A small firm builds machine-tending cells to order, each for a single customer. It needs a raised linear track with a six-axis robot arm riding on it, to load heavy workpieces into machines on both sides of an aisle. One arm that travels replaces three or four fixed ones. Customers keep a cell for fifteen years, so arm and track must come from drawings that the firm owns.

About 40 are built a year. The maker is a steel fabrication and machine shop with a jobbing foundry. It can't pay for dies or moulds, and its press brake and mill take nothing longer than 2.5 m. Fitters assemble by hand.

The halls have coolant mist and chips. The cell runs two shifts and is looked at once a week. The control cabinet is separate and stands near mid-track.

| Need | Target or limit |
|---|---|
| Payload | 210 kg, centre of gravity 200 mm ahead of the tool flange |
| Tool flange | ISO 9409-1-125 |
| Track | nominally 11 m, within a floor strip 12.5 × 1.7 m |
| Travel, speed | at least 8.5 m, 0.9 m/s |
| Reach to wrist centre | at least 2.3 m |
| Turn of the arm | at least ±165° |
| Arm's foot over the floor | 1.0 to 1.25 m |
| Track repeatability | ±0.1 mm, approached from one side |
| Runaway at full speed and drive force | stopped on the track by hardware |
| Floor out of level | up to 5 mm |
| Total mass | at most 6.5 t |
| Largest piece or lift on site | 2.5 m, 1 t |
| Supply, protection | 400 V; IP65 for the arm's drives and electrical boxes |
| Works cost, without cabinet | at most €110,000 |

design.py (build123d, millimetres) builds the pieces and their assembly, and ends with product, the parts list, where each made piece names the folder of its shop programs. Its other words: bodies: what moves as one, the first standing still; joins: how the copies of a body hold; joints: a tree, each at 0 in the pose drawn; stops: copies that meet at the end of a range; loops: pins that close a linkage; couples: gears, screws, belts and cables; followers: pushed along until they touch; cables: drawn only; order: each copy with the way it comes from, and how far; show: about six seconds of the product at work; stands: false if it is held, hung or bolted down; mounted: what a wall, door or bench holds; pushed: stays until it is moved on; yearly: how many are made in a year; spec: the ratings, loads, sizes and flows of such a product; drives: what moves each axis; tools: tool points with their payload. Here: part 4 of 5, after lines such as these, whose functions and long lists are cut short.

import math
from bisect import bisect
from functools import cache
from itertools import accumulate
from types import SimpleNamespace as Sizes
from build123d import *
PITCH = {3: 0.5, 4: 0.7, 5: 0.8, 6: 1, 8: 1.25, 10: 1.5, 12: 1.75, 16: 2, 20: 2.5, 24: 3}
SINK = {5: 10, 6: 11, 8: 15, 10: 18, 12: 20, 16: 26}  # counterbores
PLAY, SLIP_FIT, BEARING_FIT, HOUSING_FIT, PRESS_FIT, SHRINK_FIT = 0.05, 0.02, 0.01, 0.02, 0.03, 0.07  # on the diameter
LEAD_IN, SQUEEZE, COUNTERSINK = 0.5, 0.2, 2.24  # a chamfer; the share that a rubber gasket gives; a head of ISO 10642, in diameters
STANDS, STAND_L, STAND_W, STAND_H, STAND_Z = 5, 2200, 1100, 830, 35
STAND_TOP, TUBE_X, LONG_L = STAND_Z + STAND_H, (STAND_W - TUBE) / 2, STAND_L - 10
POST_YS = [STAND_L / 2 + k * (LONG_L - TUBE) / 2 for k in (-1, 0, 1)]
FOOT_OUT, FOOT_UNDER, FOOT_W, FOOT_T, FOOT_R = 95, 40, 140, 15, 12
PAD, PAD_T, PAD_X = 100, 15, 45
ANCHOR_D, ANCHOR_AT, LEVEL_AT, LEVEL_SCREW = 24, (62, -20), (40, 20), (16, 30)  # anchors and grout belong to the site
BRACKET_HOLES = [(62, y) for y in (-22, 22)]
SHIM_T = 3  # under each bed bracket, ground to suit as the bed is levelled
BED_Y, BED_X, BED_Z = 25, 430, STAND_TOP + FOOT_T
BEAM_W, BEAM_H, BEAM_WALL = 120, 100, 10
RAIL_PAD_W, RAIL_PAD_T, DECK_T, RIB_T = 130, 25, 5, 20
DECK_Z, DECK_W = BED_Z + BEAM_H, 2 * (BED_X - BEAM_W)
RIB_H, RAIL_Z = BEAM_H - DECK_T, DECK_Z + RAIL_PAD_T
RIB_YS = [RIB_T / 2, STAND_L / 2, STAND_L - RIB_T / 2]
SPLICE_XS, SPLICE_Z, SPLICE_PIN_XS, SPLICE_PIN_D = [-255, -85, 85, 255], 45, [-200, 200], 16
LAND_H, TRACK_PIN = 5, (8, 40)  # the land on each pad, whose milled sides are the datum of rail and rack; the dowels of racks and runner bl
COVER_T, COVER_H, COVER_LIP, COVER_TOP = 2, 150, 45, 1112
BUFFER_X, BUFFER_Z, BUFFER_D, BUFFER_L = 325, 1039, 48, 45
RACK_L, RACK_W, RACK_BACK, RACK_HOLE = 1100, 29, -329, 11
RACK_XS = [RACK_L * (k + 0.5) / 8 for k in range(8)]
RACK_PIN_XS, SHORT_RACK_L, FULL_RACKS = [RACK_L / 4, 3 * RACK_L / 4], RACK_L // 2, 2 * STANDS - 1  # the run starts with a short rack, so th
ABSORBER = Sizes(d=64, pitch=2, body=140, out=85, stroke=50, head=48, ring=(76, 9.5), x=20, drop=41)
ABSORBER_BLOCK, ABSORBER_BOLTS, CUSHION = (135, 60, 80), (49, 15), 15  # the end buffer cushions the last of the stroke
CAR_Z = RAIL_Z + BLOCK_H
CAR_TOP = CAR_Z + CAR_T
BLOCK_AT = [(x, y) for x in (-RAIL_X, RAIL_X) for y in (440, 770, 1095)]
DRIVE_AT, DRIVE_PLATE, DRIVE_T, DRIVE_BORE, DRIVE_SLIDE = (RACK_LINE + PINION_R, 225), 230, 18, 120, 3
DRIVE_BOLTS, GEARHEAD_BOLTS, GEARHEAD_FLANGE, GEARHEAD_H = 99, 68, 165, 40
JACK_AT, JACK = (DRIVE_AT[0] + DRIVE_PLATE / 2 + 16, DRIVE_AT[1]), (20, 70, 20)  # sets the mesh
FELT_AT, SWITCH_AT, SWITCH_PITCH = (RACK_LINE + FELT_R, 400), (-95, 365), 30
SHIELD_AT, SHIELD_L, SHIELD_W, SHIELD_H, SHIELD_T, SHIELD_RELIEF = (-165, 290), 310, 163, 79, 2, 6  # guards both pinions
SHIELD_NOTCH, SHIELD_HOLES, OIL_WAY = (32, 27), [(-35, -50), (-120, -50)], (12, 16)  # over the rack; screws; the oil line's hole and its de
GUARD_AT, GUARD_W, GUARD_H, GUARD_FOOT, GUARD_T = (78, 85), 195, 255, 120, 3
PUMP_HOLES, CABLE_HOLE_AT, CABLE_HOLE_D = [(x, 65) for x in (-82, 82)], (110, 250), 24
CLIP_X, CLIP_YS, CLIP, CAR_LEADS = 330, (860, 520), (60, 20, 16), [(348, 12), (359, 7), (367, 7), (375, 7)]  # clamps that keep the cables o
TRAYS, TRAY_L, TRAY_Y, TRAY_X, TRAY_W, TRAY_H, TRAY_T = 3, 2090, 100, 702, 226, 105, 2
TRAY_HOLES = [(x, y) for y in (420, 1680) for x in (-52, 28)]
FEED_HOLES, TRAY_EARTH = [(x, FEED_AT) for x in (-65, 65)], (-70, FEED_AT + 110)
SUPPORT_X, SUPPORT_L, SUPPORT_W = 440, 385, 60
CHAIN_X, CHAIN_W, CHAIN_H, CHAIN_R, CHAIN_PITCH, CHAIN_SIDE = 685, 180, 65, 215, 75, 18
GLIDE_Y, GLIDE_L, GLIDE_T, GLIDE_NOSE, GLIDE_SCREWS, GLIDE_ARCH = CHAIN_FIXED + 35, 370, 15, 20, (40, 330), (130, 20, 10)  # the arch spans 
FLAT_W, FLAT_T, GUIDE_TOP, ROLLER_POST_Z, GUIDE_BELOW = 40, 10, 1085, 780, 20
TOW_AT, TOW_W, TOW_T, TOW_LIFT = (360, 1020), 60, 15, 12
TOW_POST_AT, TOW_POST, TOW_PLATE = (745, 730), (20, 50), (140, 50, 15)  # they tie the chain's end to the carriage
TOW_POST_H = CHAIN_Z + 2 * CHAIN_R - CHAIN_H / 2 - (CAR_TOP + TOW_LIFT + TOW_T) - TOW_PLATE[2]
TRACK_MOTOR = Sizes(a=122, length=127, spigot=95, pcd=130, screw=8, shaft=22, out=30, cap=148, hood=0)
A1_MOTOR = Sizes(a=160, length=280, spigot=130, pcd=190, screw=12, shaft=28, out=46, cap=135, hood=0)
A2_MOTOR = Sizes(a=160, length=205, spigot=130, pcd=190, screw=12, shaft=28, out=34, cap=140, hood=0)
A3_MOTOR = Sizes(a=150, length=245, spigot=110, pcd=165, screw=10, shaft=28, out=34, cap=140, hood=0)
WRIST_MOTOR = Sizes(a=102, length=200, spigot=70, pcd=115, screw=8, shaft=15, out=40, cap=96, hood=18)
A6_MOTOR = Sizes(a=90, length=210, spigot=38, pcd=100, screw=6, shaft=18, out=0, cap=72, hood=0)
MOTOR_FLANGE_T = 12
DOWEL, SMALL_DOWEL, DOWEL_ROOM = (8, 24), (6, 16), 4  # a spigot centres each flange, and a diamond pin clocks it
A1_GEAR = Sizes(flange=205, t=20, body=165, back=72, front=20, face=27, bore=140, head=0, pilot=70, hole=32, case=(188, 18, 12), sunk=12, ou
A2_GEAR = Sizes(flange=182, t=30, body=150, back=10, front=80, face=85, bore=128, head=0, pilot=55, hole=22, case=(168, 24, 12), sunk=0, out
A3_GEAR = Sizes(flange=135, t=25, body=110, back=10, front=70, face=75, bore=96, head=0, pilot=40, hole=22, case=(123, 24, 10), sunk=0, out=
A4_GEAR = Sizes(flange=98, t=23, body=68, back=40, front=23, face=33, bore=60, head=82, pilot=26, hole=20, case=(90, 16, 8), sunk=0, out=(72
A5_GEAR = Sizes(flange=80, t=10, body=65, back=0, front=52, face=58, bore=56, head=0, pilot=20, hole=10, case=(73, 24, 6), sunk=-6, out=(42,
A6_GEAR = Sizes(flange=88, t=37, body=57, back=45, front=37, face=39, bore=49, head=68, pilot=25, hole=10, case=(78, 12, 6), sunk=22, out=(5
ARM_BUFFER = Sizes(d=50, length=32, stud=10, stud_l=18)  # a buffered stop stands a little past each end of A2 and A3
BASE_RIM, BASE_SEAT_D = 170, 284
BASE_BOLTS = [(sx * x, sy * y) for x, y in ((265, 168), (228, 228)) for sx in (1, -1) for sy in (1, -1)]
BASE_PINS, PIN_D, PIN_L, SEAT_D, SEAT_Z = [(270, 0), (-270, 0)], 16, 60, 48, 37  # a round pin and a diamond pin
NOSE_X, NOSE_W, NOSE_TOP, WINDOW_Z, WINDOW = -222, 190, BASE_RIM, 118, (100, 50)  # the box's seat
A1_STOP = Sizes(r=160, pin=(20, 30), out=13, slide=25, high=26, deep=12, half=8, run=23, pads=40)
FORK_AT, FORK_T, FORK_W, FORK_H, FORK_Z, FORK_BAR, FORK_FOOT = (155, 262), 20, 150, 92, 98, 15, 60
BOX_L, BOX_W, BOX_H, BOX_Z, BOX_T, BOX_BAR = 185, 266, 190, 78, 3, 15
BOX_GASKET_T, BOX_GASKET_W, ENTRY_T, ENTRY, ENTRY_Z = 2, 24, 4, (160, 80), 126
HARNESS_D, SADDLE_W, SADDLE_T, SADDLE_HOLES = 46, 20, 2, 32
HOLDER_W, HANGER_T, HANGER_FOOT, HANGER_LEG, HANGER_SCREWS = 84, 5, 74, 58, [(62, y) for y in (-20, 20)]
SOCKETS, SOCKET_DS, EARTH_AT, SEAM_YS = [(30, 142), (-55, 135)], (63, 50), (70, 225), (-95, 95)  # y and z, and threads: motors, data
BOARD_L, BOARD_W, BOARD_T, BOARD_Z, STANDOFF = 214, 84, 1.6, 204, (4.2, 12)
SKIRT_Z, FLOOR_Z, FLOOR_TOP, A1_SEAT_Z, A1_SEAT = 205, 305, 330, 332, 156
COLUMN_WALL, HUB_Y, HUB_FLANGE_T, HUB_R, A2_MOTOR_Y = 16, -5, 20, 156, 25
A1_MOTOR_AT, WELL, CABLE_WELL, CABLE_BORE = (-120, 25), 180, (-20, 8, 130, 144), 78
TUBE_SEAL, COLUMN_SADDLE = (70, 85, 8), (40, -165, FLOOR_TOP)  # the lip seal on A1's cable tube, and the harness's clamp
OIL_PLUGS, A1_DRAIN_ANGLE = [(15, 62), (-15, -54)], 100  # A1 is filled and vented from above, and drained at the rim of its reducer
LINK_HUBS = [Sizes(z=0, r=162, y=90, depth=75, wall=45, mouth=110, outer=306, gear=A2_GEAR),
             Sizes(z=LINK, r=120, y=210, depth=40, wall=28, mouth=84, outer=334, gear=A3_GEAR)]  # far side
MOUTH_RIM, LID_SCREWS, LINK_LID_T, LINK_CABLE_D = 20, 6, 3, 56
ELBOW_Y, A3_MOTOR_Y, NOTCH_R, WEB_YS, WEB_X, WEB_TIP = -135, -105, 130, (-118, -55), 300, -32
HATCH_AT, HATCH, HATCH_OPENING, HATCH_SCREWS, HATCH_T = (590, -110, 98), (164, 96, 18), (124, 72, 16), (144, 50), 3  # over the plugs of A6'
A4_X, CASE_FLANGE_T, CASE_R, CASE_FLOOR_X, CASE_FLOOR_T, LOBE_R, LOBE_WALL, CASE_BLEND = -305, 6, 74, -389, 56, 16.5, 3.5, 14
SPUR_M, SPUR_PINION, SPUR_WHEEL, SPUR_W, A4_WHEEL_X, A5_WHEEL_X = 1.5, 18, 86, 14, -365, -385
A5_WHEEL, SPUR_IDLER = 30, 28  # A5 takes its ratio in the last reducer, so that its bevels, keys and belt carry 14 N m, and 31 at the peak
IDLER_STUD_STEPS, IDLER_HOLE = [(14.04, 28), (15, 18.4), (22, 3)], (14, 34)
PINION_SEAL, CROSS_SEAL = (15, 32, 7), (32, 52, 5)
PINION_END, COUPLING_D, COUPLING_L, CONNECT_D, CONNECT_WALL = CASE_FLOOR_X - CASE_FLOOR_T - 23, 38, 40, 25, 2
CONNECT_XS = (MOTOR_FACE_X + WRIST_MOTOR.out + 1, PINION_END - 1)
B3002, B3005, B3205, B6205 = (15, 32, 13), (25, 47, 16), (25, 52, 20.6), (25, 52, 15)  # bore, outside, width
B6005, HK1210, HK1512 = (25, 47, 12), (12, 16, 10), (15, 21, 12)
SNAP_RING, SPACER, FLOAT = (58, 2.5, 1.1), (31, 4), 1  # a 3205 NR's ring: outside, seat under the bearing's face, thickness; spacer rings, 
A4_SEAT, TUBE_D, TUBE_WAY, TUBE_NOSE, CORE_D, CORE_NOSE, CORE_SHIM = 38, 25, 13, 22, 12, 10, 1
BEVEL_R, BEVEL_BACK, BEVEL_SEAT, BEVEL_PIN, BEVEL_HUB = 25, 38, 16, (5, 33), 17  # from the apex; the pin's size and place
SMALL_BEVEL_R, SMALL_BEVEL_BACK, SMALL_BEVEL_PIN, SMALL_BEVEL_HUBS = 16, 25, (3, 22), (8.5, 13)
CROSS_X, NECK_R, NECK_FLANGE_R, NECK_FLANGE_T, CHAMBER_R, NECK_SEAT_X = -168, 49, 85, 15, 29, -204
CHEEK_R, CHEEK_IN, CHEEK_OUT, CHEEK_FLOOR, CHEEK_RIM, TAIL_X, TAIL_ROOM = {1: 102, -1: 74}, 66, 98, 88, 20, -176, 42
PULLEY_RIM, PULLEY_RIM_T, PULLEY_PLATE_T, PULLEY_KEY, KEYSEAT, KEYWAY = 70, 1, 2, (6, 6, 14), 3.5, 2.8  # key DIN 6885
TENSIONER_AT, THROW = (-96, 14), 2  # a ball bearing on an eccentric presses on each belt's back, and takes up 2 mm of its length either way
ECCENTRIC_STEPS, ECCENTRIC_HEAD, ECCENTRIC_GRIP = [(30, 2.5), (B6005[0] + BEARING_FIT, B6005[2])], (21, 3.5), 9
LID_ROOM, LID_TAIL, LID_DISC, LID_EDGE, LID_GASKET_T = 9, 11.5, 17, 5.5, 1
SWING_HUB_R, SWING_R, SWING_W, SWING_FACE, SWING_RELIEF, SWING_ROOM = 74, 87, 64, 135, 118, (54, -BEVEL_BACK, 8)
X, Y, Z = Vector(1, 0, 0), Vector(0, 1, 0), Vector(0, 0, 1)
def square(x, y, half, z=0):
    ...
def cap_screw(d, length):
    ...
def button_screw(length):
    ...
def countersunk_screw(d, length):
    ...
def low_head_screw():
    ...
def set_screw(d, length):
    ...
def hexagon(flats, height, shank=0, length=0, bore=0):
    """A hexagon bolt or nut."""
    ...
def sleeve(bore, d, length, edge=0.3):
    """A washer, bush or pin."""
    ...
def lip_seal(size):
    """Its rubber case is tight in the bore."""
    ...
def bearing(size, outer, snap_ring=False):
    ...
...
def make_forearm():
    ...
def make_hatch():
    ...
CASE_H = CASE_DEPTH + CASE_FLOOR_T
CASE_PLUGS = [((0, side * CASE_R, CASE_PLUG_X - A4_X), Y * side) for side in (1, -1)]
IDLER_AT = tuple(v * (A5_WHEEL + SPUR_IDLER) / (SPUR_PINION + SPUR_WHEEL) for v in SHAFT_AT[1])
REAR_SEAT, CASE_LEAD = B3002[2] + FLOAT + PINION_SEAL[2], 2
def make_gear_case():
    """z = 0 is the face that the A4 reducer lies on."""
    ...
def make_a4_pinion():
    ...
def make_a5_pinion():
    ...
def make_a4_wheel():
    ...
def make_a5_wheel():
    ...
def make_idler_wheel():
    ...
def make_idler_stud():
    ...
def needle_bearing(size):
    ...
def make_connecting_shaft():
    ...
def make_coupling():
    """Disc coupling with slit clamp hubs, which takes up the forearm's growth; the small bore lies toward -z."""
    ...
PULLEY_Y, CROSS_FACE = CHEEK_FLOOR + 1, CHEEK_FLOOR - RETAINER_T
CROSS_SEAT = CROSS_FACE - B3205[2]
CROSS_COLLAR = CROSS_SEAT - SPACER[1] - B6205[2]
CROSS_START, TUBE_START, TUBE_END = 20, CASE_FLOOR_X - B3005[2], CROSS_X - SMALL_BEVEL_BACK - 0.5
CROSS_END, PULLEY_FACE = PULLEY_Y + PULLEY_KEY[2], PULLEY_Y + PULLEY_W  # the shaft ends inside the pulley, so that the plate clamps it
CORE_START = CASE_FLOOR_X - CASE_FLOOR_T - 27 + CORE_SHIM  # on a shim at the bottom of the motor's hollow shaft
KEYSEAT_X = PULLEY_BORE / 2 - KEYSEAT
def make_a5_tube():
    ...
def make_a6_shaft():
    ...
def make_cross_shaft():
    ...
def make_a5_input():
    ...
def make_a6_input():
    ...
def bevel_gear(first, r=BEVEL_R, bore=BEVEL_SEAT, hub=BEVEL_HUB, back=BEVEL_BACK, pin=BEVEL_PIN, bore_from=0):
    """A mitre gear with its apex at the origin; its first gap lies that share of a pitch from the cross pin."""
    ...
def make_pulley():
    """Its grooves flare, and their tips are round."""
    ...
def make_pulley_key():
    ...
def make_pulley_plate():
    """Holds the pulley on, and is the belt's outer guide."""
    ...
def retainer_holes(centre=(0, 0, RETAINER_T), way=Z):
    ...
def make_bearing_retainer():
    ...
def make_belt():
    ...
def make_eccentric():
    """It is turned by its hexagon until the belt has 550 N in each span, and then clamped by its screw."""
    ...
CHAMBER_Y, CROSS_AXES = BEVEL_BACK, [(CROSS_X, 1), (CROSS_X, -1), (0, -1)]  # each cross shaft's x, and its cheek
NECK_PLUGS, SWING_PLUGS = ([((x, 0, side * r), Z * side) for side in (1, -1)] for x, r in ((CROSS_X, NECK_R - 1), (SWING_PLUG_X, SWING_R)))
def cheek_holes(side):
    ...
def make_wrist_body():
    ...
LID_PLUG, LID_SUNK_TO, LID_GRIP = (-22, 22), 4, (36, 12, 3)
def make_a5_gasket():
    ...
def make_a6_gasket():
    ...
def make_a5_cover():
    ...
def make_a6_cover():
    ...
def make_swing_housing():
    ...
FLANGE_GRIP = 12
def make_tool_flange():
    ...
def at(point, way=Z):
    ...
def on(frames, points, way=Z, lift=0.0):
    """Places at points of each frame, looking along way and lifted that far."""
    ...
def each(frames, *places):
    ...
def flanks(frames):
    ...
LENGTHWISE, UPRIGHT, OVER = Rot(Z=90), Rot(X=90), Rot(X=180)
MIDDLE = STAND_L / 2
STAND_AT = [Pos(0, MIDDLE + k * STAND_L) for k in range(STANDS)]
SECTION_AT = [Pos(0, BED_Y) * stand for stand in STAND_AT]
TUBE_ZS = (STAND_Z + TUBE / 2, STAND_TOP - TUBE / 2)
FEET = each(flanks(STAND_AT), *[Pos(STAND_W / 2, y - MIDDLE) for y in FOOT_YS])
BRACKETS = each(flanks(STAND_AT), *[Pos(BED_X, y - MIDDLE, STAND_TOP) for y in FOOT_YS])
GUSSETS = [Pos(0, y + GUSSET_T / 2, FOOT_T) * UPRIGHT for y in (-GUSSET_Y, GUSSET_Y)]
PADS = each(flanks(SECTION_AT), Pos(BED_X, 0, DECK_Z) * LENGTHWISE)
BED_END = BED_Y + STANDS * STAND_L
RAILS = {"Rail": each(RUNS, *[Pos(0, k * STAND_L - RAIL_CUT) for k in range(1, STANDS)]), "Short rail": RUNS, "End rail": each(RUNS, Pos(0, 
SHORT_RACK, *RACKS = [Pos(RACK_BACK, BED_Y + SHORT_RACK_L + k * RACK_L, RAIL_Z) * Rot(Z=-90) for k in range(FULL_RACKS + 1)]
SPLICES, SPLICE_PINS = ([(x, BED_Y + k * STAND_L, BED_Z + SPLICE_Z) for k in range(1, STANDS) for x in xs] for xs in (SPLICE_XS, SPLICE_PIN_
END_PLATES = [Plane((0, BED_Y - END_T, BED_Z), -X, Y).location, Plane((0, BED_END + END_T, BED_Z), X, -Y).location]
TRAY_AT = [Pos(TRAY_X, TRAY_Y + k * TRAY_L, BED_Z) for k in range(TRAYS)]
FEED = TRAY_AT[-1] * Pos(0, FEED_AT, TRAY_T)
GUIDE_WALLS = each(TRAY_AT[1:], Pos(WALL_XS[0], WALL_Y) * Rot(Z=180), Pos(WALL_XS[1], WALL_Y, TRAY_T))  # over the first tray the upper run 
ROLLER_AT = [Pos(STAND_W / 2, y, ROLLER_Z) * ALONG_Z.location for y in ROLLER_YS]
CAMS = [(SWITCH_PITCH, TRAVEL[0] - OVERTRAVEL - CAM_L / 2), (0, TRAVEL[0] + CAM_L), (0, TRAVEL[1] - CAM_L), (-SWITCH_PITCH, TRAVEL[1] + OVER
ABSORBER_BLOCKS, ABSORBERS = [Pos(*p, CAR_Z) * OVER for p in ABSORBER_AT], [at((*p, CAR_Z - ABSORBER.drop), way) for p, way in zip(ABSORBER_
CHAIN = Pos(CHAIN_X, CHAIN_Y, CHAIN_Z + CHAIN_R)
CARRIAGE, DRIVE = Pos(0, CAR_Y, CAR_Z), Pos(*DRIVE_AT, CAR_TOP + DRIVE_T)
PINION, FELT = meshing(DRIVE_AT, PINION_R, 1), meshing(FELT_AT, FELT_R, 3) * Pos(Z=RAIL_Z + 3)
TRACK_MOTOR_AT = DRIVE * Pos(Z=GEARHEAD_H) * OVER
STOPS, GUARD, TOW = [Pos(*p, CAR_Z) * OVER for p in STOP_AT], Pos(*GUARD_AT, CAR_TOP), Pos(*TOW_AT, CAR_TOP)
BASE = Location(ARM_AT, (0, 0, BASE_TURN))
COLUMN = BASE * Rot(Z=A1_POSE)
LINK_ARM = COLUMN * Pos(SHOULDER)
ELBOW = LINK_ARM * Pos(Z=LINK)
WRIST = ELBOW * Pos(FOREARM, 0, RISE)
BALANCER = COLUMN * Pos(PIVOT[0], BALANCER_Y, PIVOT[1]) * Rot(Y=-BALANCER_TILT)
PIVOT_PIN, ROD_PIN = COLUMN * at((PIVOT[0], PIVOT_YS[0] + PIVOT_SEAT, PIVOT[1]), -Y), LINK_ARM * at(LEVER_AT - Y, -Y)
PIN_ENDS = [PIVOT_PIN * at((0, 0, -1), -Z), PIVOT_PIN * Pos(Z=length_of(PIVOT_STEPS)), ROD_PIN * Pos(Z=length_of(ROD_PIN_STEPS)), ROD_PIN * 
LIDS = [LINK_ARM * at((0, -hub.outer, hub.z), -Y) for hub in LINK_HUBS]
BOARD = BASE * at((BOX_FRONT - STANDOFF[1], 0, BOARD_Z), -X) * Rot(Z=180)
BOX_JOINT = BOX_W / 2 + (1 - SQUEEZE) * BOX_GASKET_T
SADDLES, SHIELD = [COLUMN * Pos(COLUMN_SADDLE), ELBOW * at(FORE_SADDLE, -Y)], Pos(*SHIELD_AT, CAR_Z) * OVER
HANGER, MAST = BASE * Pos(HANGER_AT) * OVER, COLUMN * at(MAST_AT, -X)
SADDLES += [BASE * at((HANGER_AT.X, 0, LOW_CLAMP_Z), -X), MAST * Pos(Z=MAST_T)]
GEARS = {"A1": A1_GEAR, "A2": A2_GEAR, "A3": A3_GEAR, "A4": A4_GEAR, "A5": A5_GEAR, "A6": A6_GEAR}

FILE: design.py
GEAR_AT = {"A1": COLUMN * at((0, 0, SKIRT_Z), -Z), "A2": LINK_ARM * at((0, HUB_Y, 0), -Y), "A3": ELBOW * at((0, ELBOW_Y, 0), -Y),
           "A4": WRIST * at((A4_X, 0, 0), X), "A5": WRIST * at((0, CHEEK_FLOOR, 0), -Y), "A6": WRIST * at((SWING_FACE, 0, 0), X)}
MOTORS = {"Track": TRACK_MOTOR, "A1": A1_MOTOR, "A2": A2_MOTOR, "A3": A3_MOTOR, "A4": WRIST_MOTOR, "A5": WRIST_MOTOR, "A6": A6_MOTOR}
MOTOR_AT = {"Track": TRACK_MOTOR_AT, "A1": COLUMN * at((*A1_MOTOR_AT, A1_SEAT_Z), -Z) * Rot(Z=90), "A2": LINK_ARM * at((0, A2_MOTOR_Y, 0), -Y) * Rot(Z=-90),
            "A3": ELBOW * at((0, A3_MOTOR_Y, 0), -Y), "A4": ELBOW * at(WRIST_MOTOR_AT[0], X), "A5": ELBOW * at(WRIST_MOTOR_AT[1], X),
            "A6": GEAR_AT["A4"] * Pos(Z=-CASE_H) * Rot(Z=-45)}
SHAFT_ENDS = [MOTOR_AT[axis] * Pos(Z=MOTORS[axis].out) for axis in ("A1", "A2", "A3")]
CROSS_AT = [WRIST * at((x, 0, 0), Y * side) for x, side in CROSS_AXES]  # A5, A6 in the neck, A6 in the centre
NECK_APEX, CHEEKS = WRIST * at((CROSS_X, 0, 0), -X), [WRIST * at((0, side * CHEEK_OUT, 0), Y * side) for side in (1, -1)]
PULLEY_AT, RETAINERS = CROSS_AT + [WRIST * at((0, 0, 0), Y)], each(CROSS_AT, Pos(Z=CROSS_FACE))
WRIST_COVERS, TOOL = each(CHEEKS, Pos(Z=(1 - SQUEEZE) * LID_GASKET_T)), GEAR_AT["A6"] * Pos(Z=A6_GEAR.face)
BEVEL_PIN_L, TUBE_PIN_L, SMALL_PIN_L = 24, 10, 16
TENSIONERS, OUTPUT_AT = each(CHEEKS, Pos(*TENSIONER_AT, CHEEK_FLOOR - CHEEK_OUT)), {**GEAR_AT, "A1": BASE * at((0, 0, SKIRT_Z), -Z)}


def in_wrist(x, points=((0, 0),)):
    return on(WRIST, [(x, y, z) for y, z in points], X)


def motor_screws(*axes):
    return [place for axis in axes for place in on(MOTOR_AT[axis], motor_bolts(MOTORS[axis]), -Z, MOTOR_FLANGE_T)]


def case_screws(axis):
    g = GEARS[axis]
    return on(GEAR_AT[axis], case_bolts(g), -Z, g.sunk) if g.sunk < 0 else on(GEAR_AT[axis], case_bolts(g), Z, g.t - g.sunk)


def dowels(*axes):
    """For each axis, the one whose head stands out of the case, and the one whose head enters the output."""
    return [place for axis in axes for g in [GEARS[axis]] for frame, flange, centre, way in ((GEAR_AT[axis], CASE, *case_face(g)), (OUTPUT_AT[axis], OUTPUT, (0, 0, g.face), -Z))
            for place in on(frame, dowel_at(g, flange, centre), way)]


def all_round(frame, places, lift=0.0):
    """Places that each look their own way."""
    return [place for point, way in places for place in on(frame, [point], way, lift)]


def output_screws(axis, grip):
    return on(GEAR_AT[axis], output_bolts(GEARS[axis], (0, 0, GEARS[axis].face)), Z, grip)


PLACES = {
    "Floor pad": FEET,
    "Foot plate": each(FEET, Pos(Z=STAND_Z - FOOT_T)),
    "Levelling screw": on(FEET, [(*LEVEL_AT, PAD_T + LEVEL_SCREW[1])]),
    "Levelling nut": on(FEET, [(*LEVEL_AT, STAND_Z)]),
    "Foot gusset": each(each(FEET, Pos(Z=STAND_Z - FOOT_T)), *GUSSETS),
    "Bottom tube": each(flanks(STAND_AT), Pos(TUBE_X, 0, TUBE_ZS[0]) * LENGTHWISE),
    "Top tube": each(flanks(STAND_AT), Pos(TUBE_X, 0, TUBE_ZS[1]) * LENGTHWISE),
    "Post": each(flanks(STAND_AT), *[Pos(TUBE_X, y - MIDDLE, STAND_Z + STAND_H / 2) * Rot(Y=90) for y in POST_YS]),
    "Cross tube": each(STAND_AT, *[Pos(0, y - MIDDLE, z) for z in TUBE_ZS for y in POST_YS]),
    "Tube cap": on(flanks(STAND_AT), [(x, LONG_L / 2, z) for x in (-TUBE_X, TUBE_X) for z in TUBE_ZS], Y),
    "Bed beam": each(flanks(SECTION_AT), Pos(BED_X - BEAM_W / 2, 0, BED_Z + BEAM_H / 2) * LENGTHWISE),
    "Bed rib": each(SECTION_AT, *[Pos(0, y - MIDDLE + RIB_T / 2, BED_Z) * UPRIGHT for y in RIB_YS]),
    "Deck": each(SECTION_AT, Pos(Z=DECK_Z - DECK_T) * LENGTHWISE),
    "Rail pad": PADS[::2],
    "Rack pad": PADS[1::2],
    "Bed shim": BRACKETS,
    "Bracket plate": each(BRACKETS, Pos(Z=SHIM_T)),
    "Bracket gusset": each(BRACKETS, *GUSSETS),
    "Bracket screw": on(BRACKETS, BRACKET_HOLES, Z, FOOT_T),
    "Splice screw": on(Pos(), SPLICES, Y, RIB_T),
    "Splice nut": on(Pos(), SPLICES, -Y, RIB_T),
    "Splice pin": on(Pos(), SPLICE_PINS, Y, -RIB_T),
    "Near end plate": END_PLATES[:1],
    "Far end plate": END_PLATES[1:],
    "End buffer": [at((BUFFER_X, BED_Y, BUFFER_Z), Y), at((BUFFER_X, BED_END, BUFFER_Z), -Y)],
    "Switch cam": [Pos(*SWITCH_AT, DECK_Z) * Pos(*p) * LENGTHWISE for p in CAMS],
    **RAILS,
    "Rail screw": [place for name, span in RAIL_SPANS.items() for place in on(RAILS[name], rail_holes(*span), Z, -17)],
    "Short rack": [SHORT_RACK],
    "Rack": RACKS,
    **{name: on(SHORT_RACK, rack_holes(xs, SHORT_RACK_L), Z, -sunk) + on(RACKS, rack_holes(xs, RACK_L), Z, -sunk)
       for name, xs, sunk in (("Rack screw", RACK_XS, 9), ("Rack pin", RACK_PIN_XS, TRACK_PIN[1] + 5))},
    "Rail cover": each(PADS, Pos(Z=COVER_TOP - DECK_Z)),
    "Cover screw": on(PADS, PAD_COVER_HOLES, -Y, COVER_T),
    "Tray support": each(TRAY_AT, *[Pos(SUPPORT_X - TRAY_X, y, -FOOT_T) for _, y in TRAY_HOLES[::2]]),
    "Tray": TRAY_AT,
    "Tray screw": on(TRAY_AT, TRAY_HOLES, Z, TRAY_T)[:-2],
    "Guide wall": GUIDE_WALLS,
    "Guide wall screw": on(GUIDE_WALLS, WALL_HOLES),
    "Glide bar": on(TRAY_AT[-1], [(x - GLIDE_T / 2, GLIDE_AT, TRAY_T) for x in GLIDE_XS], X),
    "Glide bar screw": on(TRAY_AT[-1], TRAY_GLIDE_HOLES, -Z),
    "Chain run": [CHAIN],
    "Chain loop": [CHAIN],
    "Chain screw": on(CHAIN, CHAIN_FIXED_HOLES + CHAIN_TOW_HOLES),
    "Feed connector": [FEED],
    "Feed screw": on(TRAY_AT[-1], FEED_HOLES, Z, TRAY_T + 6),
    "Feed nut": on(TRAY_AT[-1], FEED_HOLES, -Z),
    "Roller post": ROLLER_AT,
    "Roller axle": each(ROLLER_AT, Pos(Z=FLAT_T)),
    "Chain roller": each(ROLLER_AT, Pos(Z=FLAT_T + 0.5)),
    "Guide post": each(ROLLER_AT, Pos(Z=FLAT_T + AXLE_L)),
    "Roller screw": each(ROLLER_AT, OVER, Pos(Z=2 * FLAT_T + AXLE_L)),
    # carriage
    "Runner block": on(Pos(Z=RAIL_Z), BLOCK_AT),
    "Carriage plate": [CARRIAGE],
    "Block screw": on(CARRIAGE, CAR_BLOCK_HOLES, Z, -CAR_SUNK),
    "Block pin": on(CARRIAGE, underside(CAR_DATUM_HOLES), Z, -12),
    "Absorber block": ABSORBER_BLOCKS,
    "Absorber screw": on(ABSORBER_BLOCKS, ABSORBER_HOLES, Z, -ABSORBER_SUNK),
    "Shock absorber": ABSORBERS,
    "Absorber ring": each(ABSORBERS, Pos(Z=ABSORBER_BLOCK[1] / 2), OVER * Pos(Z=ABSORBER_BLOCK[1] / 2)),
    "Cable clip": on(CARRIAGE, CAR_CLIP_HOLES),
    "Clip screw": on(CARRIAGE, CAR_CLIP_HOLES, Z, CLIP[2]),
    "Stop block": STOPS,

    "Stop screw": on(STOPS, STOP_HOLES, Z, -13),
    "Track switch": [Pos(*SWITCH_AT, CAR_Z)],
    "Switch screw": on(CARRIAGE, underside(CAR_SWITCH_HOLES), -Z, 10),
    "Pinion guard": [SHIELD],
    "Guard screw": on(SHIELD, SHIELD_HOLES, Z, SHIELD_T),
    "Oil line grommet": on(SHIELD, [(-SHIELD_T, SHIELD_AT[1] - FELT_AT[1], OIL_WAY[1])], X),
    "Cable bush": [Pos(*CABLE_HOLE_AT, CAR_TOP)],
    "Felt axle": [FELT],
    "Felt pinion": [FELT],
    "Drive plate": [DRIVE * Pos(Z=-DRIVE_T)],
    "Drive washer": on(DRIVE, square(0, 0, DRIVE_BOLTS)),
    "Drive screw": on(DRIVE, square(0, 0, DRIVE_BOLTS, 2.5)),
    "Jack block": [Pos(*JACK_AT, CAR_TOP)],
    "Jack block screw": on(CARRIAGE, CAR_JACK_HOLES, Z, JACK[2]),
    "Jack screw": on(DRIVE, [(DRIVE_PLATE / 2 + 40, 0, JACK[2] / 2 - DRIVE_T)], X),
    "Jack nut": on(Pos(*JACK_AT, CAR_TOP), [JACK_SCREW], X),
    "Gearhead case": [DRIVE],
    "Gearhead output": [PINION * Pos(Z=CAR_TOP + DRIVE_T)],
    "Gearhead sun": [DRIVE],
    "Gearhead screw": on(DRIVE, square(0, 0, GEARHEAD_BOLTS, MOTOR_FLANGE_T)),
    "Track pinion": [PINION * Pos(Z=RAIL_Z + 1)],
    "Pinion washer": on(PINION, [(0, 0, RAIL_Z + 1)], -Z),
    "Pinion screw": on(PINION, [(0, 0, RAIL_Z + 1)], -Z, 5),
    "Track motor screw": motor_screws("Track"),
    "Pump guard": [GUARD],
    "Oil pump": [GUARD],
    "Pump screw": on(GUARD, PUMP_HOLES, Z, GUARD_T + 8),
    "Tow spacer": [TOW],
    "Tow arm": [TOW * Pos(Z=TOW_LIFT)],
    "Tow screw": on(TOW, TOW_BOLTS, Z, TOW_LIFT + TOW_T),
    "Tow post": [Pos(*TOW_POST_AT, CAR_TOP + TOW_LIFT + TOW_T)],
    "Tow plate": [Pos(CHAIN_X, TOW_POST_AT[1], CAR_TOP + TOW_LIFT + TOW_T + TOW_POST_H)],
    # base
    "Base frame": [BASE],
    "Base pin": on(BASE, BASE_PINS[:1], Z, -PIN_L / 2),
    "Base diamond pin": on(BASE, BASE_PINS[1:]),
    "Base washer": on(BASE, BASE_BOLTS, Z, SEAT_Z),
    "Base bolt": on(BASE, BASE_BOLTS, Z, SEAT_Z + 4),
    "Fork slot": [BASE * Plane((x - side * FORK_T / 2, side * FORK_AT[1], SEAT_Z), Y * side, X * side).location for x in (FORK_AT[0], -FORK_AT[0]) for side in (1, -1)],
    "Fork screw": on(BASE, FORK_BOLTS, -Z, -14),
    "Harness hanger": [HANGER],
    "Hanger screw": on(HANGER, HANGER_SCREWS, Z, HANGER_T),
    "Connection box": [BASE],
    "Socket plate": [BASE],
    "Box bar": [BASE * at(BOX_MIDDLE + Vector(x, -BOX_W / 2, z), Y) * Rot(Z=90 * (z > 0)) for x, z in BAR_AT],
    "Seam screw": on(BASE, ROOF_SCREWS) + on(BASE, WALL_SCREWS, -X),
    "A1 stop slide": [BASE * Pos(Z=BASE_RIM - A1_STOP.deep)],
    "A1 stop pad": on(BASE, A1_PADS, Z, BASE_RIM - A1_STOP.deep),
    "A1 stop pin": on(GEAR_AT["A1"], [(A1_STOP.r, 0, A1_GEAR.t + A1_STOP.out - A1_STOP.pin[1])]),
    "Entry seal": on(BASE, [(NOSE_X - ENTRY_T, 0, 0)], X),
    "Box screw": on(BASE, BOX_SCREWS, -X, BOX_T),
    "Box gasket": on(BASE, [BOX_MIDDLE + Y * y for y in (BOX_W / 2 + BOX_GASKET_T, -BOX_W / 2)], -Y),
    "Box cover": on(BASE, [BOX_MIDDLE + Y * y for y in (BOX_JOINT + BOX_T, -BOX_JOINT)], -Y),
    "Box cover screw": all_round(BASE, [(BOX_MIDDLE + Vector(x, 0, z), Y * side) for side in (1, -1) for x, z in BAR_AT], BOX_JOINT + BOX_T),
    "Board standoff": on(BASE, BOARD_POSTS, -X),
    "Resolver board": [BOARD],
    "Board screw": on(BASE, BOARD_POSTS, -X, STANDOFF[1] + BOARD_T),
    "Motor socket": on(BASE, SOCKET_AT[:1], -X),
    "Motor socket nut": on(BASE, SOCKET_AT[:1], X, BOX_T),
    "Socket": on(BASE, SOCKET_AT[1:], -X),
    "Socket nut": on(BASE, SOCKET_AT[1:], X, BOX_T),
    "Earth screw": on(BASE, [(BOX_REAR, *EARTH_AT)], -X) + on(TRAY_AT[-1], [TRAY_EARTH], Z, TRAY_T),
    "Earth nut": on(BASE, [(BOX_REAR, *EARTH_AT)], X, BOX_T) + on(TRAY_AT[-1], [TRAY_EARTH], -Z),
    # drives
    **{f"{axis} motor {part}": [place] for axis, place in MOTOR_AT.items() for part in ("stator", "rotor")},
    **{f"{axis} reducer {part}": [place] for axis, place in GEAR_AT.items() for part in ("case", "output")},
    **{f"{axis} reducer input": [place] for axis, place in zip(GEARS, SHAFT_ENDS + list(GEAR_AT.values())[3:])},
    **{f"{axis} case screw": case_screws(axis) for axis in GEARS},
    "A1 reducer output": [OUTPUT_AT["A1"]],
    "Reducer dowel": dowels("A1", "A2", "A3", "A4"),
    "Hand dowel": dowels("A5", "A6"),
    "Sealing cap": on(GEAR_AT["A5"], output_bolts(A5_GEAR, (0, 0, 0))),
    "A1 output screw": on(BASE, BASE_GEAR_HOLES, -Z),
    "A2 output screw": output_screws("A2", LINK_HUBS[0].wall),
    "A3 output screw": output_screws("A3", LINK_HUBS[1].wall),
    "A4 output screw": output_screws("A4", NECK_FLANGE_T),
    "A5 output screw": on(GEAR_AT["A5"], output_bolts(A5_GEAR, (0, 0, 22)), -Z),
    "A6 output screw": output_screws("A6", FLANGE_GRIP),
    "Input gear screw": each(SHAFT_ENDS, Pos(Z=4)),
    "A1 motor screw": motor_screws("A1"),
    "A2 motor screw": motor_screws("A2"),
    "A3 motor screw": motor_screws("A3"),
    "Wrist motor screw": motor_screws("A4", "A5"),
    "A6 motor screw": motor_screws("A6"),
    # column and link arm
    "Rotating column": [COLUMN],
    "Oil plug": on(COLUMN, OIL_PLUGS, Z, FLOOR_TOP) + on(COLUMN, A2_PLUGS, Y) + on(GEAR_AT["A1"], [A1_DRAIN], A1_DRAIN_WAY) + on(ELBOW, A3_PLUGS, Y),
    "Tube seal": [COLUMN * Pos(Z=FLOOR_Z)],
    "Harness mast": [MAST],
    "Mast screw": on(MAST, MAST_HOLES),
    "Harness clamp": SADDLES,
    "Clamp screw": on(SADDLES, saddle_holes((0, 0, SADDLE_T))),
    "A2 buffer": all_round(COLUMN, A2_BUFFERS),
    "A3 buffer": all_round(LINK_ARM, A3_BUFFERS),
    "Balancer cylinder": [BALANCER],
    "Balancer rod": [BALANCER],
    "Pivot pin": [PIVOT_PIN],
    "Rod pin": [ROD_PIN],
    "Pin washer": PIN_ENDS,
    "Pin screw": each(PIN_ENDS, Pos(Z=5)),
    "Link arm": [LINK_ARM],
    "Shoulder lid": LIDS[:1],
    "Elbow lid": LIDS[1:],
    "Grommet": LIDS,
    "Lid screw": [place for hub in LINK_HUBS for place in on(LINK_ARM, lid_holes(hub), -Y, LINK_LID_T)],
    # forearm and wrist
    "Forearm": [ELBOW],
    "Hatch": on(ELBOW, [HATCH_AT], -Y),
    "Hatch screw": on(ELBOW, HATCH_TAPS, -Y, HATCH_T),
    "Wrist oil plug": all_round(GEAR_AT["A4"], CASE_PLUGS, -0.3) + all_round(WRIST, NECK_PLUGS + SWING_PLUGS, -0.3),
    "Pinion seal": in_wrist(CASE_FLOOR_X - CASE_FLOOR_T, SHAFT_AT),
    "Cross shaft seal": each(CROSS_AT, Pos(Z=CROSS_COLLAR - FLOAT - CROSS_SEAL[2])),
    "Idler stud": in_wrist(CASE_FLOOR_X - IDLER_STUD_STEPS[0][1], [IDLER_AT]),
    "Idler washer": in_wrist(CASE_FLOOR_X, [IDLER_AT]),
    "Idler wheel": in_wrist(A5_WHEEL_X + 0.2, [IDLER_AT]),
    "Idler bearing": in_wrist(A5_WHEEL_X + 1.2, [IDLER_AT]),
    "Eccentric": TENSIONERS,
    "Eccentric screw": on(TENSIONERS, [(THROW, 0, ECCENTRIC_GRIP)]),
    "Gear case": [GEAR_AT["A4"]],
    "Connecting shaft": in_wrist(CONNECT_XS[0], SHAFT_AT),
    "Coupling": in_wrist(CONNECT_XS[0] - 1, SHAFT_AT) + each(in_wrist(PINION_END, SHAFT_AT), OVER),
    "A4 pinion": in_wrist(PINION_END, SHAFT_AT[:1]),
    "A5 pinion": in_wrist(PINION_END, SHAFT_AT[1:]),
    "A4 wheel": in_wrist(A4_WHEEL_X),
    "A5 wheel": in_wrist(A5_WHEEL_X),
    "A5 tube": in_wrist(TUBE_START),
    "Needle bearing": in_wrist(TUBE_END - HK1210[2]),
    "A6 shim": in_wrist(CORE_START - CORE_SHIM),
    "A6 shaft": in_wrist(CORE_START),
    "Wrist body": [WRIST],
    "Cross shaft": CROSS_AT,
    "A5 driving bevel": [NECK_APEX],
    "A5 driven bevel": CROSS_AT[:1],
    "Neck driving bevel": [NECK_APEX],
    "Neck driven bevel": CROSS_AT[1:2],
    "A6 driving bevel": CROSS_AT[2:],
    "A6 driven bevel": in_wrist(0),
    "Bevel pin": on(CROSS_AT + in_wrist(0), [(-BEVEL_PIN_L / 2, 0, BEVEL_PIN[1])], X),
    "Tube pin": on(flanks([NECK_APEX]), [(HK1210[1] / 2 + 0.2, 0, BEVEL_PIN[1])], X),
    "A6 shaft pin": on(NECK_APEX, [(-SMALL_PIN_L / 2, 0, SMALL_BEVEL_PIN[1])], X),
    "Spacer ring": each(CROSS_AT, Pos(Z=CROSS_SEAT - SPACER[1]), Pos(Z=CROSS_FACE)) + in_wrist(CASE_FLOOR_X),
    "Bearing retainer": RETAINERS,
    "Retainer screw": on(RETAINERS, retainer_holes()),
    "Pulley": each(PULLEY_AT, Pos(Z=PULLEY_Y)),
    "Pulley key": each(PULLEY_AT, Pos(KEYSEAT_X, 0, CROSS_END)),
    "Pulley plate": each(PULLEY_AT, Pos(Z=PULLEY_FACE)),
    "Pulley screw": each(PULLEY_AT, Pos(Z=PULLEY_FACE + PULLEY_PLATE_T)),
    "Belt": each(CHEEKS, Pos(Z=CHEEK_FLOOR + ECCENTRIC_STEPS[0][1] - CHEEK_OUT)),
    "A5 gasket": CHEEKS[:1],
    "A6 gasket": CHEEKS[1:],
    "A5 cover": WRIST_COVERS[:1],
    "A6 cover": WRIST_COVERS[1:],
    "Wrist cover screw": on(WRIST_COVERS[0], cheek_holes(1), Z, LID_SUNK_TO) + on(WRIST_COVERS[1], cheek_holes(-1), Z, LID_SUNK_TO),
    "Swing housing": [WRIST],
    "Tool flange": [TOOL],
    **{f"{name} bearing {part} ring": places for part in ("outer", "inner") for name, places in (
        ("Pinion", in_wrist(CASE_FLOOR_X - B3002[2], SHAFT_AT) + in_wrist(CASE_FLOOR_X - CASE_FLOOR_T + REAR_SEAT - B3002[2], SHAFT_AT)),
        ("Tensioner", each(TENSIONERS, Pos(Z=ECCENTRIC_STEPS[0][1]))),
        ("Tube", in_wrist(TUBE_START)),
        ("Wrist", each(CROSS_AT, Pos(Z=CROSS_SEAT))),
        ("Floating", each(CROSS_AT, Pos(Z=CROSS_COLLAR)) + each([NECK_APEX], Pos(Z=BEVEL_BACK))))},
}
A4_TOWARD, A5_TOWARD = (math.degrees(math.atan2(z, y)) for y, z in SHAFT_AT)
for name, turn in (("A4 wheel", A4_TOWARD), ("A4 pinion", A4_TOWARD + 180 / SPUR_PINION), ("A5 wheel", A5_TOWARD), ("Idler wheel", A5_TOWARD + 180 / SPUR_IDLER), ("A5 pinion", A5_TOWARD)):
    PLACES[name][0] *= Rot(Z=turn)  # a tooth meets a gap


def placed(name, piece):
    return [place * piece for place in PLACES[name]]


if __name__ == "__main__":
    assembly = Compound(children=[
        *placed("Floor pad", make_floor_pad()),  # Floor pad
        *placed("Foot plate", make_foot_plate()),  # Foot plate
        *placed("Levelling screw", set_screw(*LEVEL_SCREW)),  # Levelling screw
        *placed("Levelling nut", hexagon(24, 8, bore=LEVEL_SCREW[0])),  # Levelling nut
        *placed("Foot gusset", make_gusset()),  # Foot gusset
        *placed("Bottom tube", make_bottom_tube()),  # Bottom tube
        *placed("Top tube", make_top_tube()),  # Top tube
        *placed("Post", make_post()),  # Post
        *placed("Cross tube", make_cross_tube()),  # Cross tube
        *placed("Tube cap", make_tube_cap()),  # Tube cap
        *placed("Bed beam", make_bed_beam()),  # Bed beam
        *placed("Bed rib", make_bed_rib()),  # Bed rib
        *placed("Deck", make_deck()),  # Deck
        *placed("Rail pad", make_rail_pad()),  # Rail pad
        *placed("Rack pad", make_rack_pad()),  # Rack pad
        *placed("Bracket plate", make_bracket_plate()),  # Bracket plate
        *placed("Bed shim", make_bed_shim()),  # Bed shim
        *placed("Bracket gusset", make_gusset()),  # Bracket gusset
        *placed("Bracket screw", cap_screw(12, 30)),  # Bracket screw
        *placed("Splice screw", cap_screw(10, 50)),  # Splice screw
        *placed("Splice nut", hexagon(16, 8.4, bore=10)),  # Splice nut
        *placed("Splice pin", sleeve(0, SPLICE_PIN_D, 2 * RIB_T)),  # Splice pin
        *placed("Near end plate", make_near_end_plate()),  # Near end plate
        *placed("Far end plate", make_far_end_plate()),  # Far end plate
        *placed("End buffer", make_buffer()),  # End buffer
        *placed("Switch cam", make_switch_cam()),  # Switch cam
        *placed("Rail", make_rail()),  # Rail
        *placed("Short rail", make_rail(*RAIL_SPANS["Short rail"])),  # Short rail
        *placed("End rail", make_rail(*RAIL_SPANS["End rail"])),  # End rail
        *placed("Rail screw", cap_screw(12, 40)),  # Rail screw
        *placed("Rack", make_rack()),  # Rack
        *placed("Short rack", make_short_rack()),  # Short rack
        *placed("Rack pin", sleeve(0, *TRACK_PIN)),  # Rack pin
        *placed("Rack screw", cap_screw(8, 35)),  # Rack screw
        *placed("Rail cover", make_rail_cover()),  # Rail cover
        *placed("Cover screw", button_screw(12)),  # Cover screw
        *placed("Tray support", make_tray_support()),  # Tray support
        *placed("Tray", make_tray()),  # Tray
        *placed("Tray screw", button_screw(12)),  # Tray screw
        *placed("Guide wall", make_guide_wall()),  # Guide wall
        *placed("Guide wall screw", button_screw(12)),  # Guide wall screw
        *placed("Glide bar", make_glide_bar()),  # Glide bar
        *placed("Glide bar screw", button_screw(16)),  # Glide bar screw
        *placed("Chain run", chain_part(False)),  # Chain run
        *placed("Chain loop", chain_part(True)),  # Chain loop
        *placed("Chain screw", cap_screw(6, 20)),  # Chain screw
        *placed("Feed connector", make_feed_plug()),  # Feed connector
        *placed("Feed screw", cap_screw(6, 16)),  # Feed screw
        *placed("Feed nut", hexagon(10, 5.2, bore=6)),  # Feed nut
        *placed("Roller post", make_roller_post()),  # Roller post
        *placed("Roller axle", make_roller_axle()),  # Roller axle
        *placed("Chain roller", make_roller()),  # Chain roller
        *placed("Guide post", make_guide_post()),  # Guide post
        *placed("Roller screw", cap_screw(10, 25)),  # Roller screw
        *placed("Runner block", make_runner_block()),  # Runner block
        *placed("Carriage plate", make_carriage_plate()),  # Carriage plate
        *placed("Block screw", cap_screw(10, 30)),  # Block screw
        *placed("Block pin", sleeve(0, *TRACK_PIN)),  # Block pin
        *placed("Absorber block", make_absorber_block()),  # Absorber block
        *placed("Absorber screw", cap_screw(16, 80)),  # Absorber screw
        *placed("Shock absorber", make_shock_absorber()),  # Shock absorber
        *placed("Absorber ring", sleeve(ABSORBER.d, *ABSORBER.ring)),  # Absorber ring
        *placed("Cable clip", make_cable_clip()),  # Cable clip
        *placed("Clip screw", cap_screw(6, 25)),  # Clip screw
        *placed("Stop block", make_stop_block()),  # Stop block
        *placed("Stop screw", cap_screw(12, 55)),  # Stop screw
        *placed("Track switch", make_track_switch()),  # Track switch
        *placed("Switch screw", cap_screw(6, 20)),  # Switch screw
        *placed("Pinion guard", make_pinion_guard()),  # Pinion guard
        *placed("Guard screw", button_screw(12)),  # Guard screw
        *placed("Oil line grommet", make_grommet(OIL_WAY[0], SHIELD_T, 2.5)),  # Oil line grommet
        *placed("Cable bush", make_cable_bush()),  # Cable bush
        *placed("Felt axle", make_felt_axle()),  # Felt axle
        *placed("Felt pinion", make_felt_pinion()),  # Felt pinion
        *placed("Drive plate", make_drive_plate()),  # Drive plate
        *placed("Drive washer", sleeve(13, 24, 2.5)),  # Drive washer
        *placed("Drive screw", cap_screw(12, 40)),  # Drive screw
        *placed("Jack block", make_jack_block()),  # Jack block
        *placed("Jack block screw", cap_screw(8, 30)),  # Jack block screw
        *placed("Jack screw", set_screw(10, 40)),  # Jack screw
        *placed("Jack nut", hexagon(16, 8.4, bore=10)),  # Jack nut
        *placed("Gearhead case", make_gearhead_case()),  # Gearhead case
        *placed("Gearhead output", make_gearhead_output()),  # Gearhead output
        *placed("Gearhead sun", make_gearhead_sun()),  # Gearhead sun
        *placed("Gearhead screw", cap_screw(10, 25)),  # Gearhead screw
        *placed("Track pinion", make_track_pinion()),  # Track pinion
        *placed("Pinion washer", make_pinion_washer()),  # Pinion washer
        *placed("Pinion screw", cap_screw(12, 30)),  # Pinion screw
        *placed("Track motor stator", motor_stator(TRACK_MOTOR)),  # Track motor stator
        *placed("Track motor rotor", motor_rotor(TRACK_MOTOR)),  # Track motor rotor
        *placed("Track motor screw", cap_screw(8, 25)),  # Track motor screw
        *placed("Pump guard", make_pump_guard()),  # Pump guard
        *placed("Oil pump", make_oil_pump()),  # Oil pump
        *placed("Pump screw", cap_screw(8, 25)),  # Pump screw
        *placed("Tow spacer", make_tow_spacer()),  # Tow spacer
        *placed("Tow arm", make_tow_arm()),  # Tow arm
        *placed("Tow screw", cap_screw(10, 45)),  # Tow screw
        *placed("Tow post", make_tow_post()),  # Tow post
        *placed("Tow plate", make_tow_plate()),  # Tow plate
        *placed("Base frame", make_base_frame()),  # Base frame
        *placed("Base pin", sleeve(0, PIN_D, PIN_L, PIN_D / 10)),  # Base pin
        *placed("Base diamond pin", diamond_pin(PIN_D, PIN_L, PIN_D / 10)),  # Base diamond pin
        *placed("Base washer", sleeve(25, 44, 4)),  # Base washer
        *placed("Base bolt", hexagon(36, 15, 24, 80)),  # Base bolt
        *placed("Fork slot", make_fork_slot()),  # Fork slot
        *placed("Fork screw", cap_screw(12, 40)),  # Fork screw
        *placed("Harness hanger", make_harness_hanger()),  # Harness hanger
        *placed("Hanger screw", cap_screw(6, 16)),  # Hanger screw
        *placed("Connection box", make_connection_box()),  # Connection box
        *placed("Socket plate", make_socket_plate()),  # Socket plate
        *placed("Box bar", make_box_bar()),  # Box bar
        *placed("Entry seal", make_entry_seal()),  # Entry seal
        *placed("Box screw", cap_screw(8, 20)),  # Box screw
        *placed("Box gasket", make_box_gasket()),  # Box gasket

        *placed("Box cover", make_box_cover()),  # Box cover
        *placed("Box cover screw", button_screw(16)),  # Box cover screw
        *placed("Board standoff", make_board_standoff()),  # Board standoff
        *placed("Resolver board", make_resolver_board()),  # Resolver board
        *placed("Board screw", cap_screw(3, 8)),  # Board screw
        *placed("Socket", make_socket(SOCKET_DS[1])),  # Socket
        *placed("Socket nut", hexagon(60, 6, bore=SOCKET_DS[1])),  # Socket nut
        *placed("Motor socket", make_socket(SOCKET_DS[0])),  # Motor socket
        *placed("Motor socket nut", hexagon(72, 6, bore=SOCKET_DS[0])),  # Motor socket nut
        *placed("Seam screw", button_screw(16)),  # Seam screw
        *placed("A1 stop slide", make_a1_stop_slide()),  # A1 stop slide
        *placed("A1 stop pad", sleeve(0, A1_STOP.slide + 0.6, A1_STOP.deep)),  # A1 stop pad
        *placed("A1 stop pin", sleeve(0, A1_STOP.pin[0] + BEARING_FIT, A1_STOP.pin[1])),  # A1 stop pin
        *placed("Reducer dowel", diamond_pin(*DOWEL)),  # Reducer dowel
        *placed("Hand dowel", diamond_pin(*SMALL_DOWEL)),  # Hand dowel
        *placed("Earth screw", cap_screw(8, 16)),  # Earth screw
        *placed("Earth nut", hexagon(13, 6.8, bore=8)),  # Earth nut
        *placed("A1 reducer case", reducer_case(A1_GEAR)),  # A1 reducer case
        *placed("A1 reducer output", reducer_output(A1_GEAR)),  # A1 reducer output
        *placed("A1 reducer input", make_input_gear()),  # A1 reducer input
        *placed("A1 case screw", cap_screw(12, 25)),  # A1 case screw
        *placed("A1 output screw", cap_screw(16, 65)),  # A1 output screw
        *placed("A1 motor stator", motor_stator(A1_MOTOR)),  # A1 motor stator
        *placed("A1 motor rotor", motor_rotor(A1_MOTOR)),  # A1 motor rotor
        *placed("A1 motor screw", cap_screw(12, 25)),  # A1 motor screw
        *placed("Input gear screw", cap_screw(8, 20)),  # Input gear screw
        *placed("Rotating column", make_rotating_column()),  # Rotating column
        *placed("Oil plug", set_screw(10, 16)),  # Oil plug
        *placed("Tube seal", sleeve(TUBE_SEAL[0], TUBE_SEAL[1] + 0.2, TUBE_SEAL[2])),  # Tube seal
        *placed("Harness mast", make_harness_mast()),  # Harness mast
        *placed("Mast screw", countersunk_screw(6, 25)),  # Mast screw
        *placed("Harness clamp", make_harness_clamp()),  # Harness clamp
        *placed("Clamp screw", button_screw(12)),  # Clamp screw
        *placed("A2 buffer", make_buffer(**vars(ARM_BUFFER))),  # A2 buffer
        *placed("A3 buffer", make_buffer(**vars(ARM_BUFFER))),  # A3 buffer
        *placed("Balancer cylinder", make_balancer_cylinder()),  # Balancer cylinder
        *placed("Balancer rod", make_balancer_rod()),  # Balancer rod
        *placed("Pivot pin", make_pivot_pin()),  # Pivot pin
        *placed("Rod pin", make_rod_pin()),  # Rod pin
        *placed("Pin washer", make_end_washer()),  # Pin washer
        *placed("Pin screw", cap_screw(12, 25)),  # Pin screw
        *placed("A2 reducer case", reducer_case(A2_GEAR)),  # A2 reducer case
        *placed("A2 reducer output", reducer_output(A2_GEAR)),  # A2 reducer output
        *placed("A2 reducer input", make_input_gear()),  # A2 reducer input
        *placed("A2 case screw", cap_screw(12, 55)),  # A2 case screw
        *placed("A2 output screw", cap_screw(16, 75)),  # A2 output screw
        *placed("A2 motor stator", motor_stator(A2_MOTOR)),  # A2 motor stator
        *placed("A2 motor rotor", motor_rotor(A2_MOTOR)),  # A2 motor rotor
        *placed("A2 motor screw", cap_screw(12, 30)),  # A2 motor screw
        *placed("Link arm", make_link_arm()),  # Link arm
        *placed("Shoulder lid", make_shoulder_lid()),  # Shoulder lid
        *placed("Elbow lid", make_elbow_lid()),  # Elbow lid
        *placed("Grommet", make_grommet()),  # Grommet
        *placed("Lid screw", button_screw(12)),  # Lid screw
        *placed("A3 reducer case", reducer_case(A3_GEAR)),  # A3 reducer case
        *placed("A3 reducer output", reducer_output(A3_GEAR)),  # A3 reducer output
        *placed("A3 reducer input", make_input_gear()),  # A3 reducer input
        *placed("A3 case screw", cap_screw(10, 45)),  # A3 case screw
        *placed("A3 output screw", cap_screw(16, 55)),  # A3 output screw
        *placed("A3 motor stator", motor_stator(A3_MOTOR)),  # A3 motor stator
        *placed("A3 motor rotor", motor_rotor(A3_MOTOR)),  # A3 motor rotor
        *placed("A3 motor screw", cap_screw(10, 30)),  # A3 motor screw
        *placed("Forearm", make_forearm()),  # Forearm
        *placed("Hatch", make_hatch()),  # Hatch
        *placed("Hatch screw", button_screw(12)),  # Hatch screw
        *placed("A4 motor stator", motor_stator(WRIST_MOTOR)),  # A4 motor stator
        *placed("A4 motor rotor", motor_rotor(WRIST_MOTOR)),  # A4 motor rotor
        *placed("A5 motor stator", motor_stator(WRIST_MOTOR)),  # A5 motor stator
        *placed("A5 motor rotor", motor_rotor(WRIST_MOTOR)),  # A5 motor rotor
        *placed("Wrist motor screw", cap_screw(8, 25)),  # Wrist motor screw
        *placed("A6 motor stator", motor_stator(A6_MOTOR)),  # A6 motor stator
        *placed("A6 motor rotor", motor_rotor(A6_MOTOR)),  # A6 motor rotor
        *placed("A6 motor screw", cap_screw(6, 25)),  # A6 motor screw
        *placed("Coupling", make_coupling()),  # Coupling
        *placed("Connecting shaft", make_connecting_shaft()),  # Connecting shaft
        *placed("Gear case", make_gear_case()),  # Gear case
        *placed("Wrist oil plug", set_screw(10, 10)),  # Wrist oil plug
        *placed("Pinion seal", lip_seal(PINION_SEAL)),  # Pinion seal
        *placed("Idler stud", make_idler_stud()),  # Idler stud
        *placed("Idler washer", sleeve(HK1512[0] + 0.1, 24, A5_WHEEL_X - CASE_FLOOR_X)),  # Idler washer
        *placed("Idler wheel", make_idler_wheel()),  # Idler wheel
        *placed("Idler bearing", needle_bearing(HK1512)),  # Idler bearing
        *placed("A4 pinion", make_a4_pinion()),  # A4 pinion
        *placed("A5 pinion", make_a5_pinion()),  # A5 pinion
        *placed("Pinion bearing outer ring", bearing(B3002, True)),  # Pinion bearing outer ring
        *placed("Pinion bearing inner ring", bearing(B3002, False)),  # Pinion bearing inner ring
        *placed("A4 wheel", make_a4_wheel()),  # A4 wheel
        *placed("A5 wheel", make_a5_wheel()),  # A5 wheel
        *placed("A5 tube", make_a5_tube()),  # A5 tube
        *placed("Tube bearing outer ring", bearing(B3005, True)),  # Tube bearing outer ring
        *placed("Tube bearing inner ring", bearing(B3005, False)),  # Tube bearing inner ring
        *placed("Needle bearing", needle_bearing(HK1210)),  # Needle bearing
        *placed("A6 shim", sleeve(6, CORE_D - 0.1, CORE_SHIM, 0.1)),  # A6 shim
        *placed("A6 shaft", make_a6_shaft()),  # A6 shaft
        *placed("A4 reducer case", reducer_case(A4_GEAR)),  # A4 reducer case
        *placed("A4 reducer output", reducer_output(A4_GEAR)),  # A4 reducer output
        *placed("A4 reducer input", reducer_input(A4_GEAR, A4_SEAT + SHRINK_FIT, SPUR_W, A4_X - A4_GEAR.back - A4_WHEEL_X, TUBE_D + 2)),  # A4 reducer input
        *placed("A4 case screw", cap_screw(8, 50)),  # A4 case screw
        *placed("A4 output screw", cap_screw(10, 30)),  # A4 output screw
        *placed("Wrist body", make_wrist_body()),  # Wrist body
        *placed("Cross shaft", make_cross_shaft()),  # Cross shaft
        *placed("Cross shaft seal", lip_seal(CROSS_SEAL)),  # Cross shaft seal
        *placed("Wrist bearing outer ring", bearing(B3205, True, snap_ring=True)),  # Wrist bearing outer ring
        *placed("Wrist bearing inner ring", bearing(B3205, False)),  # Wrist bearing inner ring
        *placed("Floating bearing outer ring", bearing(B6205, True)),  # Floating bearing outer ring
        *placed("Floating bearing inner ring", bearing(B6205, False)),  # Floating bearing inner ring
        *placed("Spacer ring", sleeve(TUBE_D + PLAY, *SPACER)),  # Spacer ring
        *placed("Bearing retainer", make_bearing_retainer()),  # Bearing retainer
        *placed("Retainer screw", countersunk_screw(4, 12)),  # Retainer screw
        *placed("A5 driving bevel", bevel_gear(0.5, bore=TUBE_NOSE)),  # A5 driving bevel
        *placed("A5 driven bevel", bevel_gear(0)),  # A5 driven bevel
        *placed("Neck driving bevel", bevel_gear(0.5, SMALL_BEVEL_R, CORE_NOSE, SMALL_BEVEL_HUBS[0], SMALL_BEVEL_BACK, SMALL_BEVEL_PIN)),  # Neck driving bevel
        *placed("Neck driven bevel", bevel_gear(0, SMALL_BEVEL_R, hub=SMALL_BEVEL_HUBS[1], bore_from=CROSS_START - 1)),  # Neck driven bevel
        *placed("A6 driving bevel", bevel_gear(0.5)),  # A6 driving bevel
        *placed("A6 driven bevel", bevel_gear(0)),  # A6 driven bevel
        *placed("Bevel pin", sleeve(0, BEVEL_PIN[0] + BEARING_FIT, BEVEL_PIN_L)),  # Bevel pin
        *placed("Tube pin", sleeve(0, BEVEL_PIN[0] + BEARING_FIT, TUBE_PIN_L)),  # Tube pin
        *placed("A6 shaft pin", sleeve(0, SMALL_BEVEL_PIN[0] + BEARING_FIT, SMALL_PIN_L)),  # A6 shaft pin
        *placed("Pulley", make_pulley()),  # Pulley
        *placed("Pulley key", make_pulley_key()),  # Pulley key
        *placed("Pulley plate", make_pulley_plate()),  # Pulley plate
        *placed("Pulley screw", low_head_screw()),  # Pulley screw
        *placed("Belt", make_belt()),  # Belt
        *placed("Eccentric", make_eccentric()),  # Eccentric
        *placed("Eccentric screw", cap_screw(8, 20)),  # Eccentric screw
        *placed("Tensioner bearing outer ring", bearing(B6005, True)),  # Tensioner bearing outer ring
        *placed("Tensioner bearing inner ring", bearing(B6005, False)),  # Tensioner bearing inner ring
        *placed("A5 gasket", make_a5_gasket()),  # A5 gasket
        *placed("A6 gasket", make_a6_gasket()),  # A6 gasket
        *placed("A5 cover", make_a5_cover()),  # A5 cover
        *placed("A6 cover", make_a6_cover()),  # A6 cover
        *placed("Wrist cover screw", cap_screw(5, 12)),  # Wrist cover screw
        *placed("A5 reducer case", reducer_case(A5_GEAR)),  # A5 reducer case
        *placed("A5 reducer output", reducer_output(A5_GEAR)),  # A5 reducer output
        *placed("A5 reducer input", make_a5_input()),  # A5 reducer input
        *placed("A5 case screw", cap_screw(6, 16)),  # A5 case screw
        *placed("A5 output screw", cap_screw(12, 55)),  # A5 output screw
        *placed("Sealing cap", sleeve(0, SINK[A5_GEAR.out[2]] + 0.2, 4)),  # Sealing cap
        *placed("Swing housing", make_swing_housing()),  # Swing housing
        *placed("A6 reducer case", reducer_case(A6_GEAR)),  # A6 reducer case
        *placed("A6 reducer output", reducer_output(A6_GEAR)),  # A6 reducer output
        *placed("A6 reducer input", make_a6_input()),  # A6 reducer input
        *placed("A6 case screw", cap_screw(6, 30)),  # A6 case screw
        *placed("A6 output screw", cap_screw(8, 25)),  # A6 output screw
        *placed("Tool flange", make_tool_flange()),  # Tool flange
    ])


# ---------------------------------------------------------------- product
def every(*names):
    """The copies of these pieces."""
    return [copy for n in names for copy in (n if isinstance(n, list) else [f"{n}-{k + 1}" for k in range(len(PLACES[n]))] if n in PLACES else [n])]


def place_of(copy):
    name, number = copy.rsplit("-", 1)
    return PLACES[name][int(number) - 1]


def numbers(vector):
    return [round(v, 12) for v in vector]


def spot(frame, point=(0, 0, 0)):
    return numbers((frame * Pos(point)).position)


def heading(frame, way=Z):
    return (frame * Pos(way)).position - frame.position


def joined(pieces, to, how, count=1):
    """Each copy with the nearest of the others."""
    near = lambda a: sorted(every(*to), key=lambda b: round((place_of(a).position - place_of(b).position).length))
    return [[a, b, how] for a in every(*pieces) for b in near(a)[:count]]


def made(material, finish, *names, folder=None):
    return {n: {"folder": folder or n.lower().replace(" ", "_"), "material": material, "finish": finish} for n in names}


def standard(size, *names, finish="blackened steel"):
    return {n: {"bought": size, "finish": finish} for n in names}


def bought(what, material, finish, parts):
    """A unit and its parts, each with its grams and its threads."""
    return {n: {"bought": what, "material": material, "finish": finish, "grams": grams, **({"threads": sum(threads, [])} if threads else {})} for n, (grams, *threads) in parts.items()}


def threads(points, way, d, depth, male=False, pitch=None):
    return [{"male": male, "d": d, "pitch": pitch or PITCH[d], "from": numbers(Vector(p)), "to": numbers(Vector(p) - way * depth)} for p in points]


def motor(axis, rating, top, stator, rotor):
    m = MOTORS[axis]
    tap = [threads([(0, 0, m.out)], Z, 8, 20)] if m.shaft == 28 else []
    return bought(f"{axis} AC servo motor 400 V {rating}, to {top} rpm, with 24 V spring brake, resolver, Pt1000 in the winding, shaft seal and O-ring" + ", hollow shaft with slit clamp" * (not m.out), "steel", BLACK, {f"{axis} motor stator": (stator,), f"{axis} motor rotor": (rotor, *tap)})


def reducer(axis, finish, case, output, *shaft):
    g = GEARS[axis]
    taps = [] if g.sunk < 0 else [threads(output_bolts(g, (0, 0, g.face)), Z, g.out[2], output_depth(g))]
    drain = [threads([A1_DRAIN], A1_DRAIN_WAY, 10, 20)] * (g is A1_GEAR)
    what = f"{axis} cycloidal reducer {g.ratio}:1, sealed, with main bearings and O-rings"
    return {**bought(what, "steel", finish, {f"{axis} reducer case": (case, *drain)}), **bought(what, "steel", "steel", {f"{axis} reducer output": (output, *taps), f"{axis} reducer input": shaft})}


def rings(name, copy=""):
    return [f"{name} bearing {part} ring{copy and -copy}" for part in ("outer", "inner")]


def numbered(k, *names):
    return [f"{name}-{k}" for name in names]


def put(way, travel, *names):
    return {"put": every(*names), "from": numbers(way), "travel": travel}


def built(name, way, travel, first, *steps):
    """A group that is built aside on its first piece, and then put in."""
    flat = [s for step in steps for s in (step if isinstance(step, list) else [step])]
    return [{"group": name, "steps": [{"put": every(*first)}, *flat]}, put(way, travel, "@" + name)]


def share(name, k):
    """The copies that belong to one stand, or to one section of the bed."""
    count = len(PLACES[name]) // STANDS
    return every(name)[k * count:(k + 1) * count]
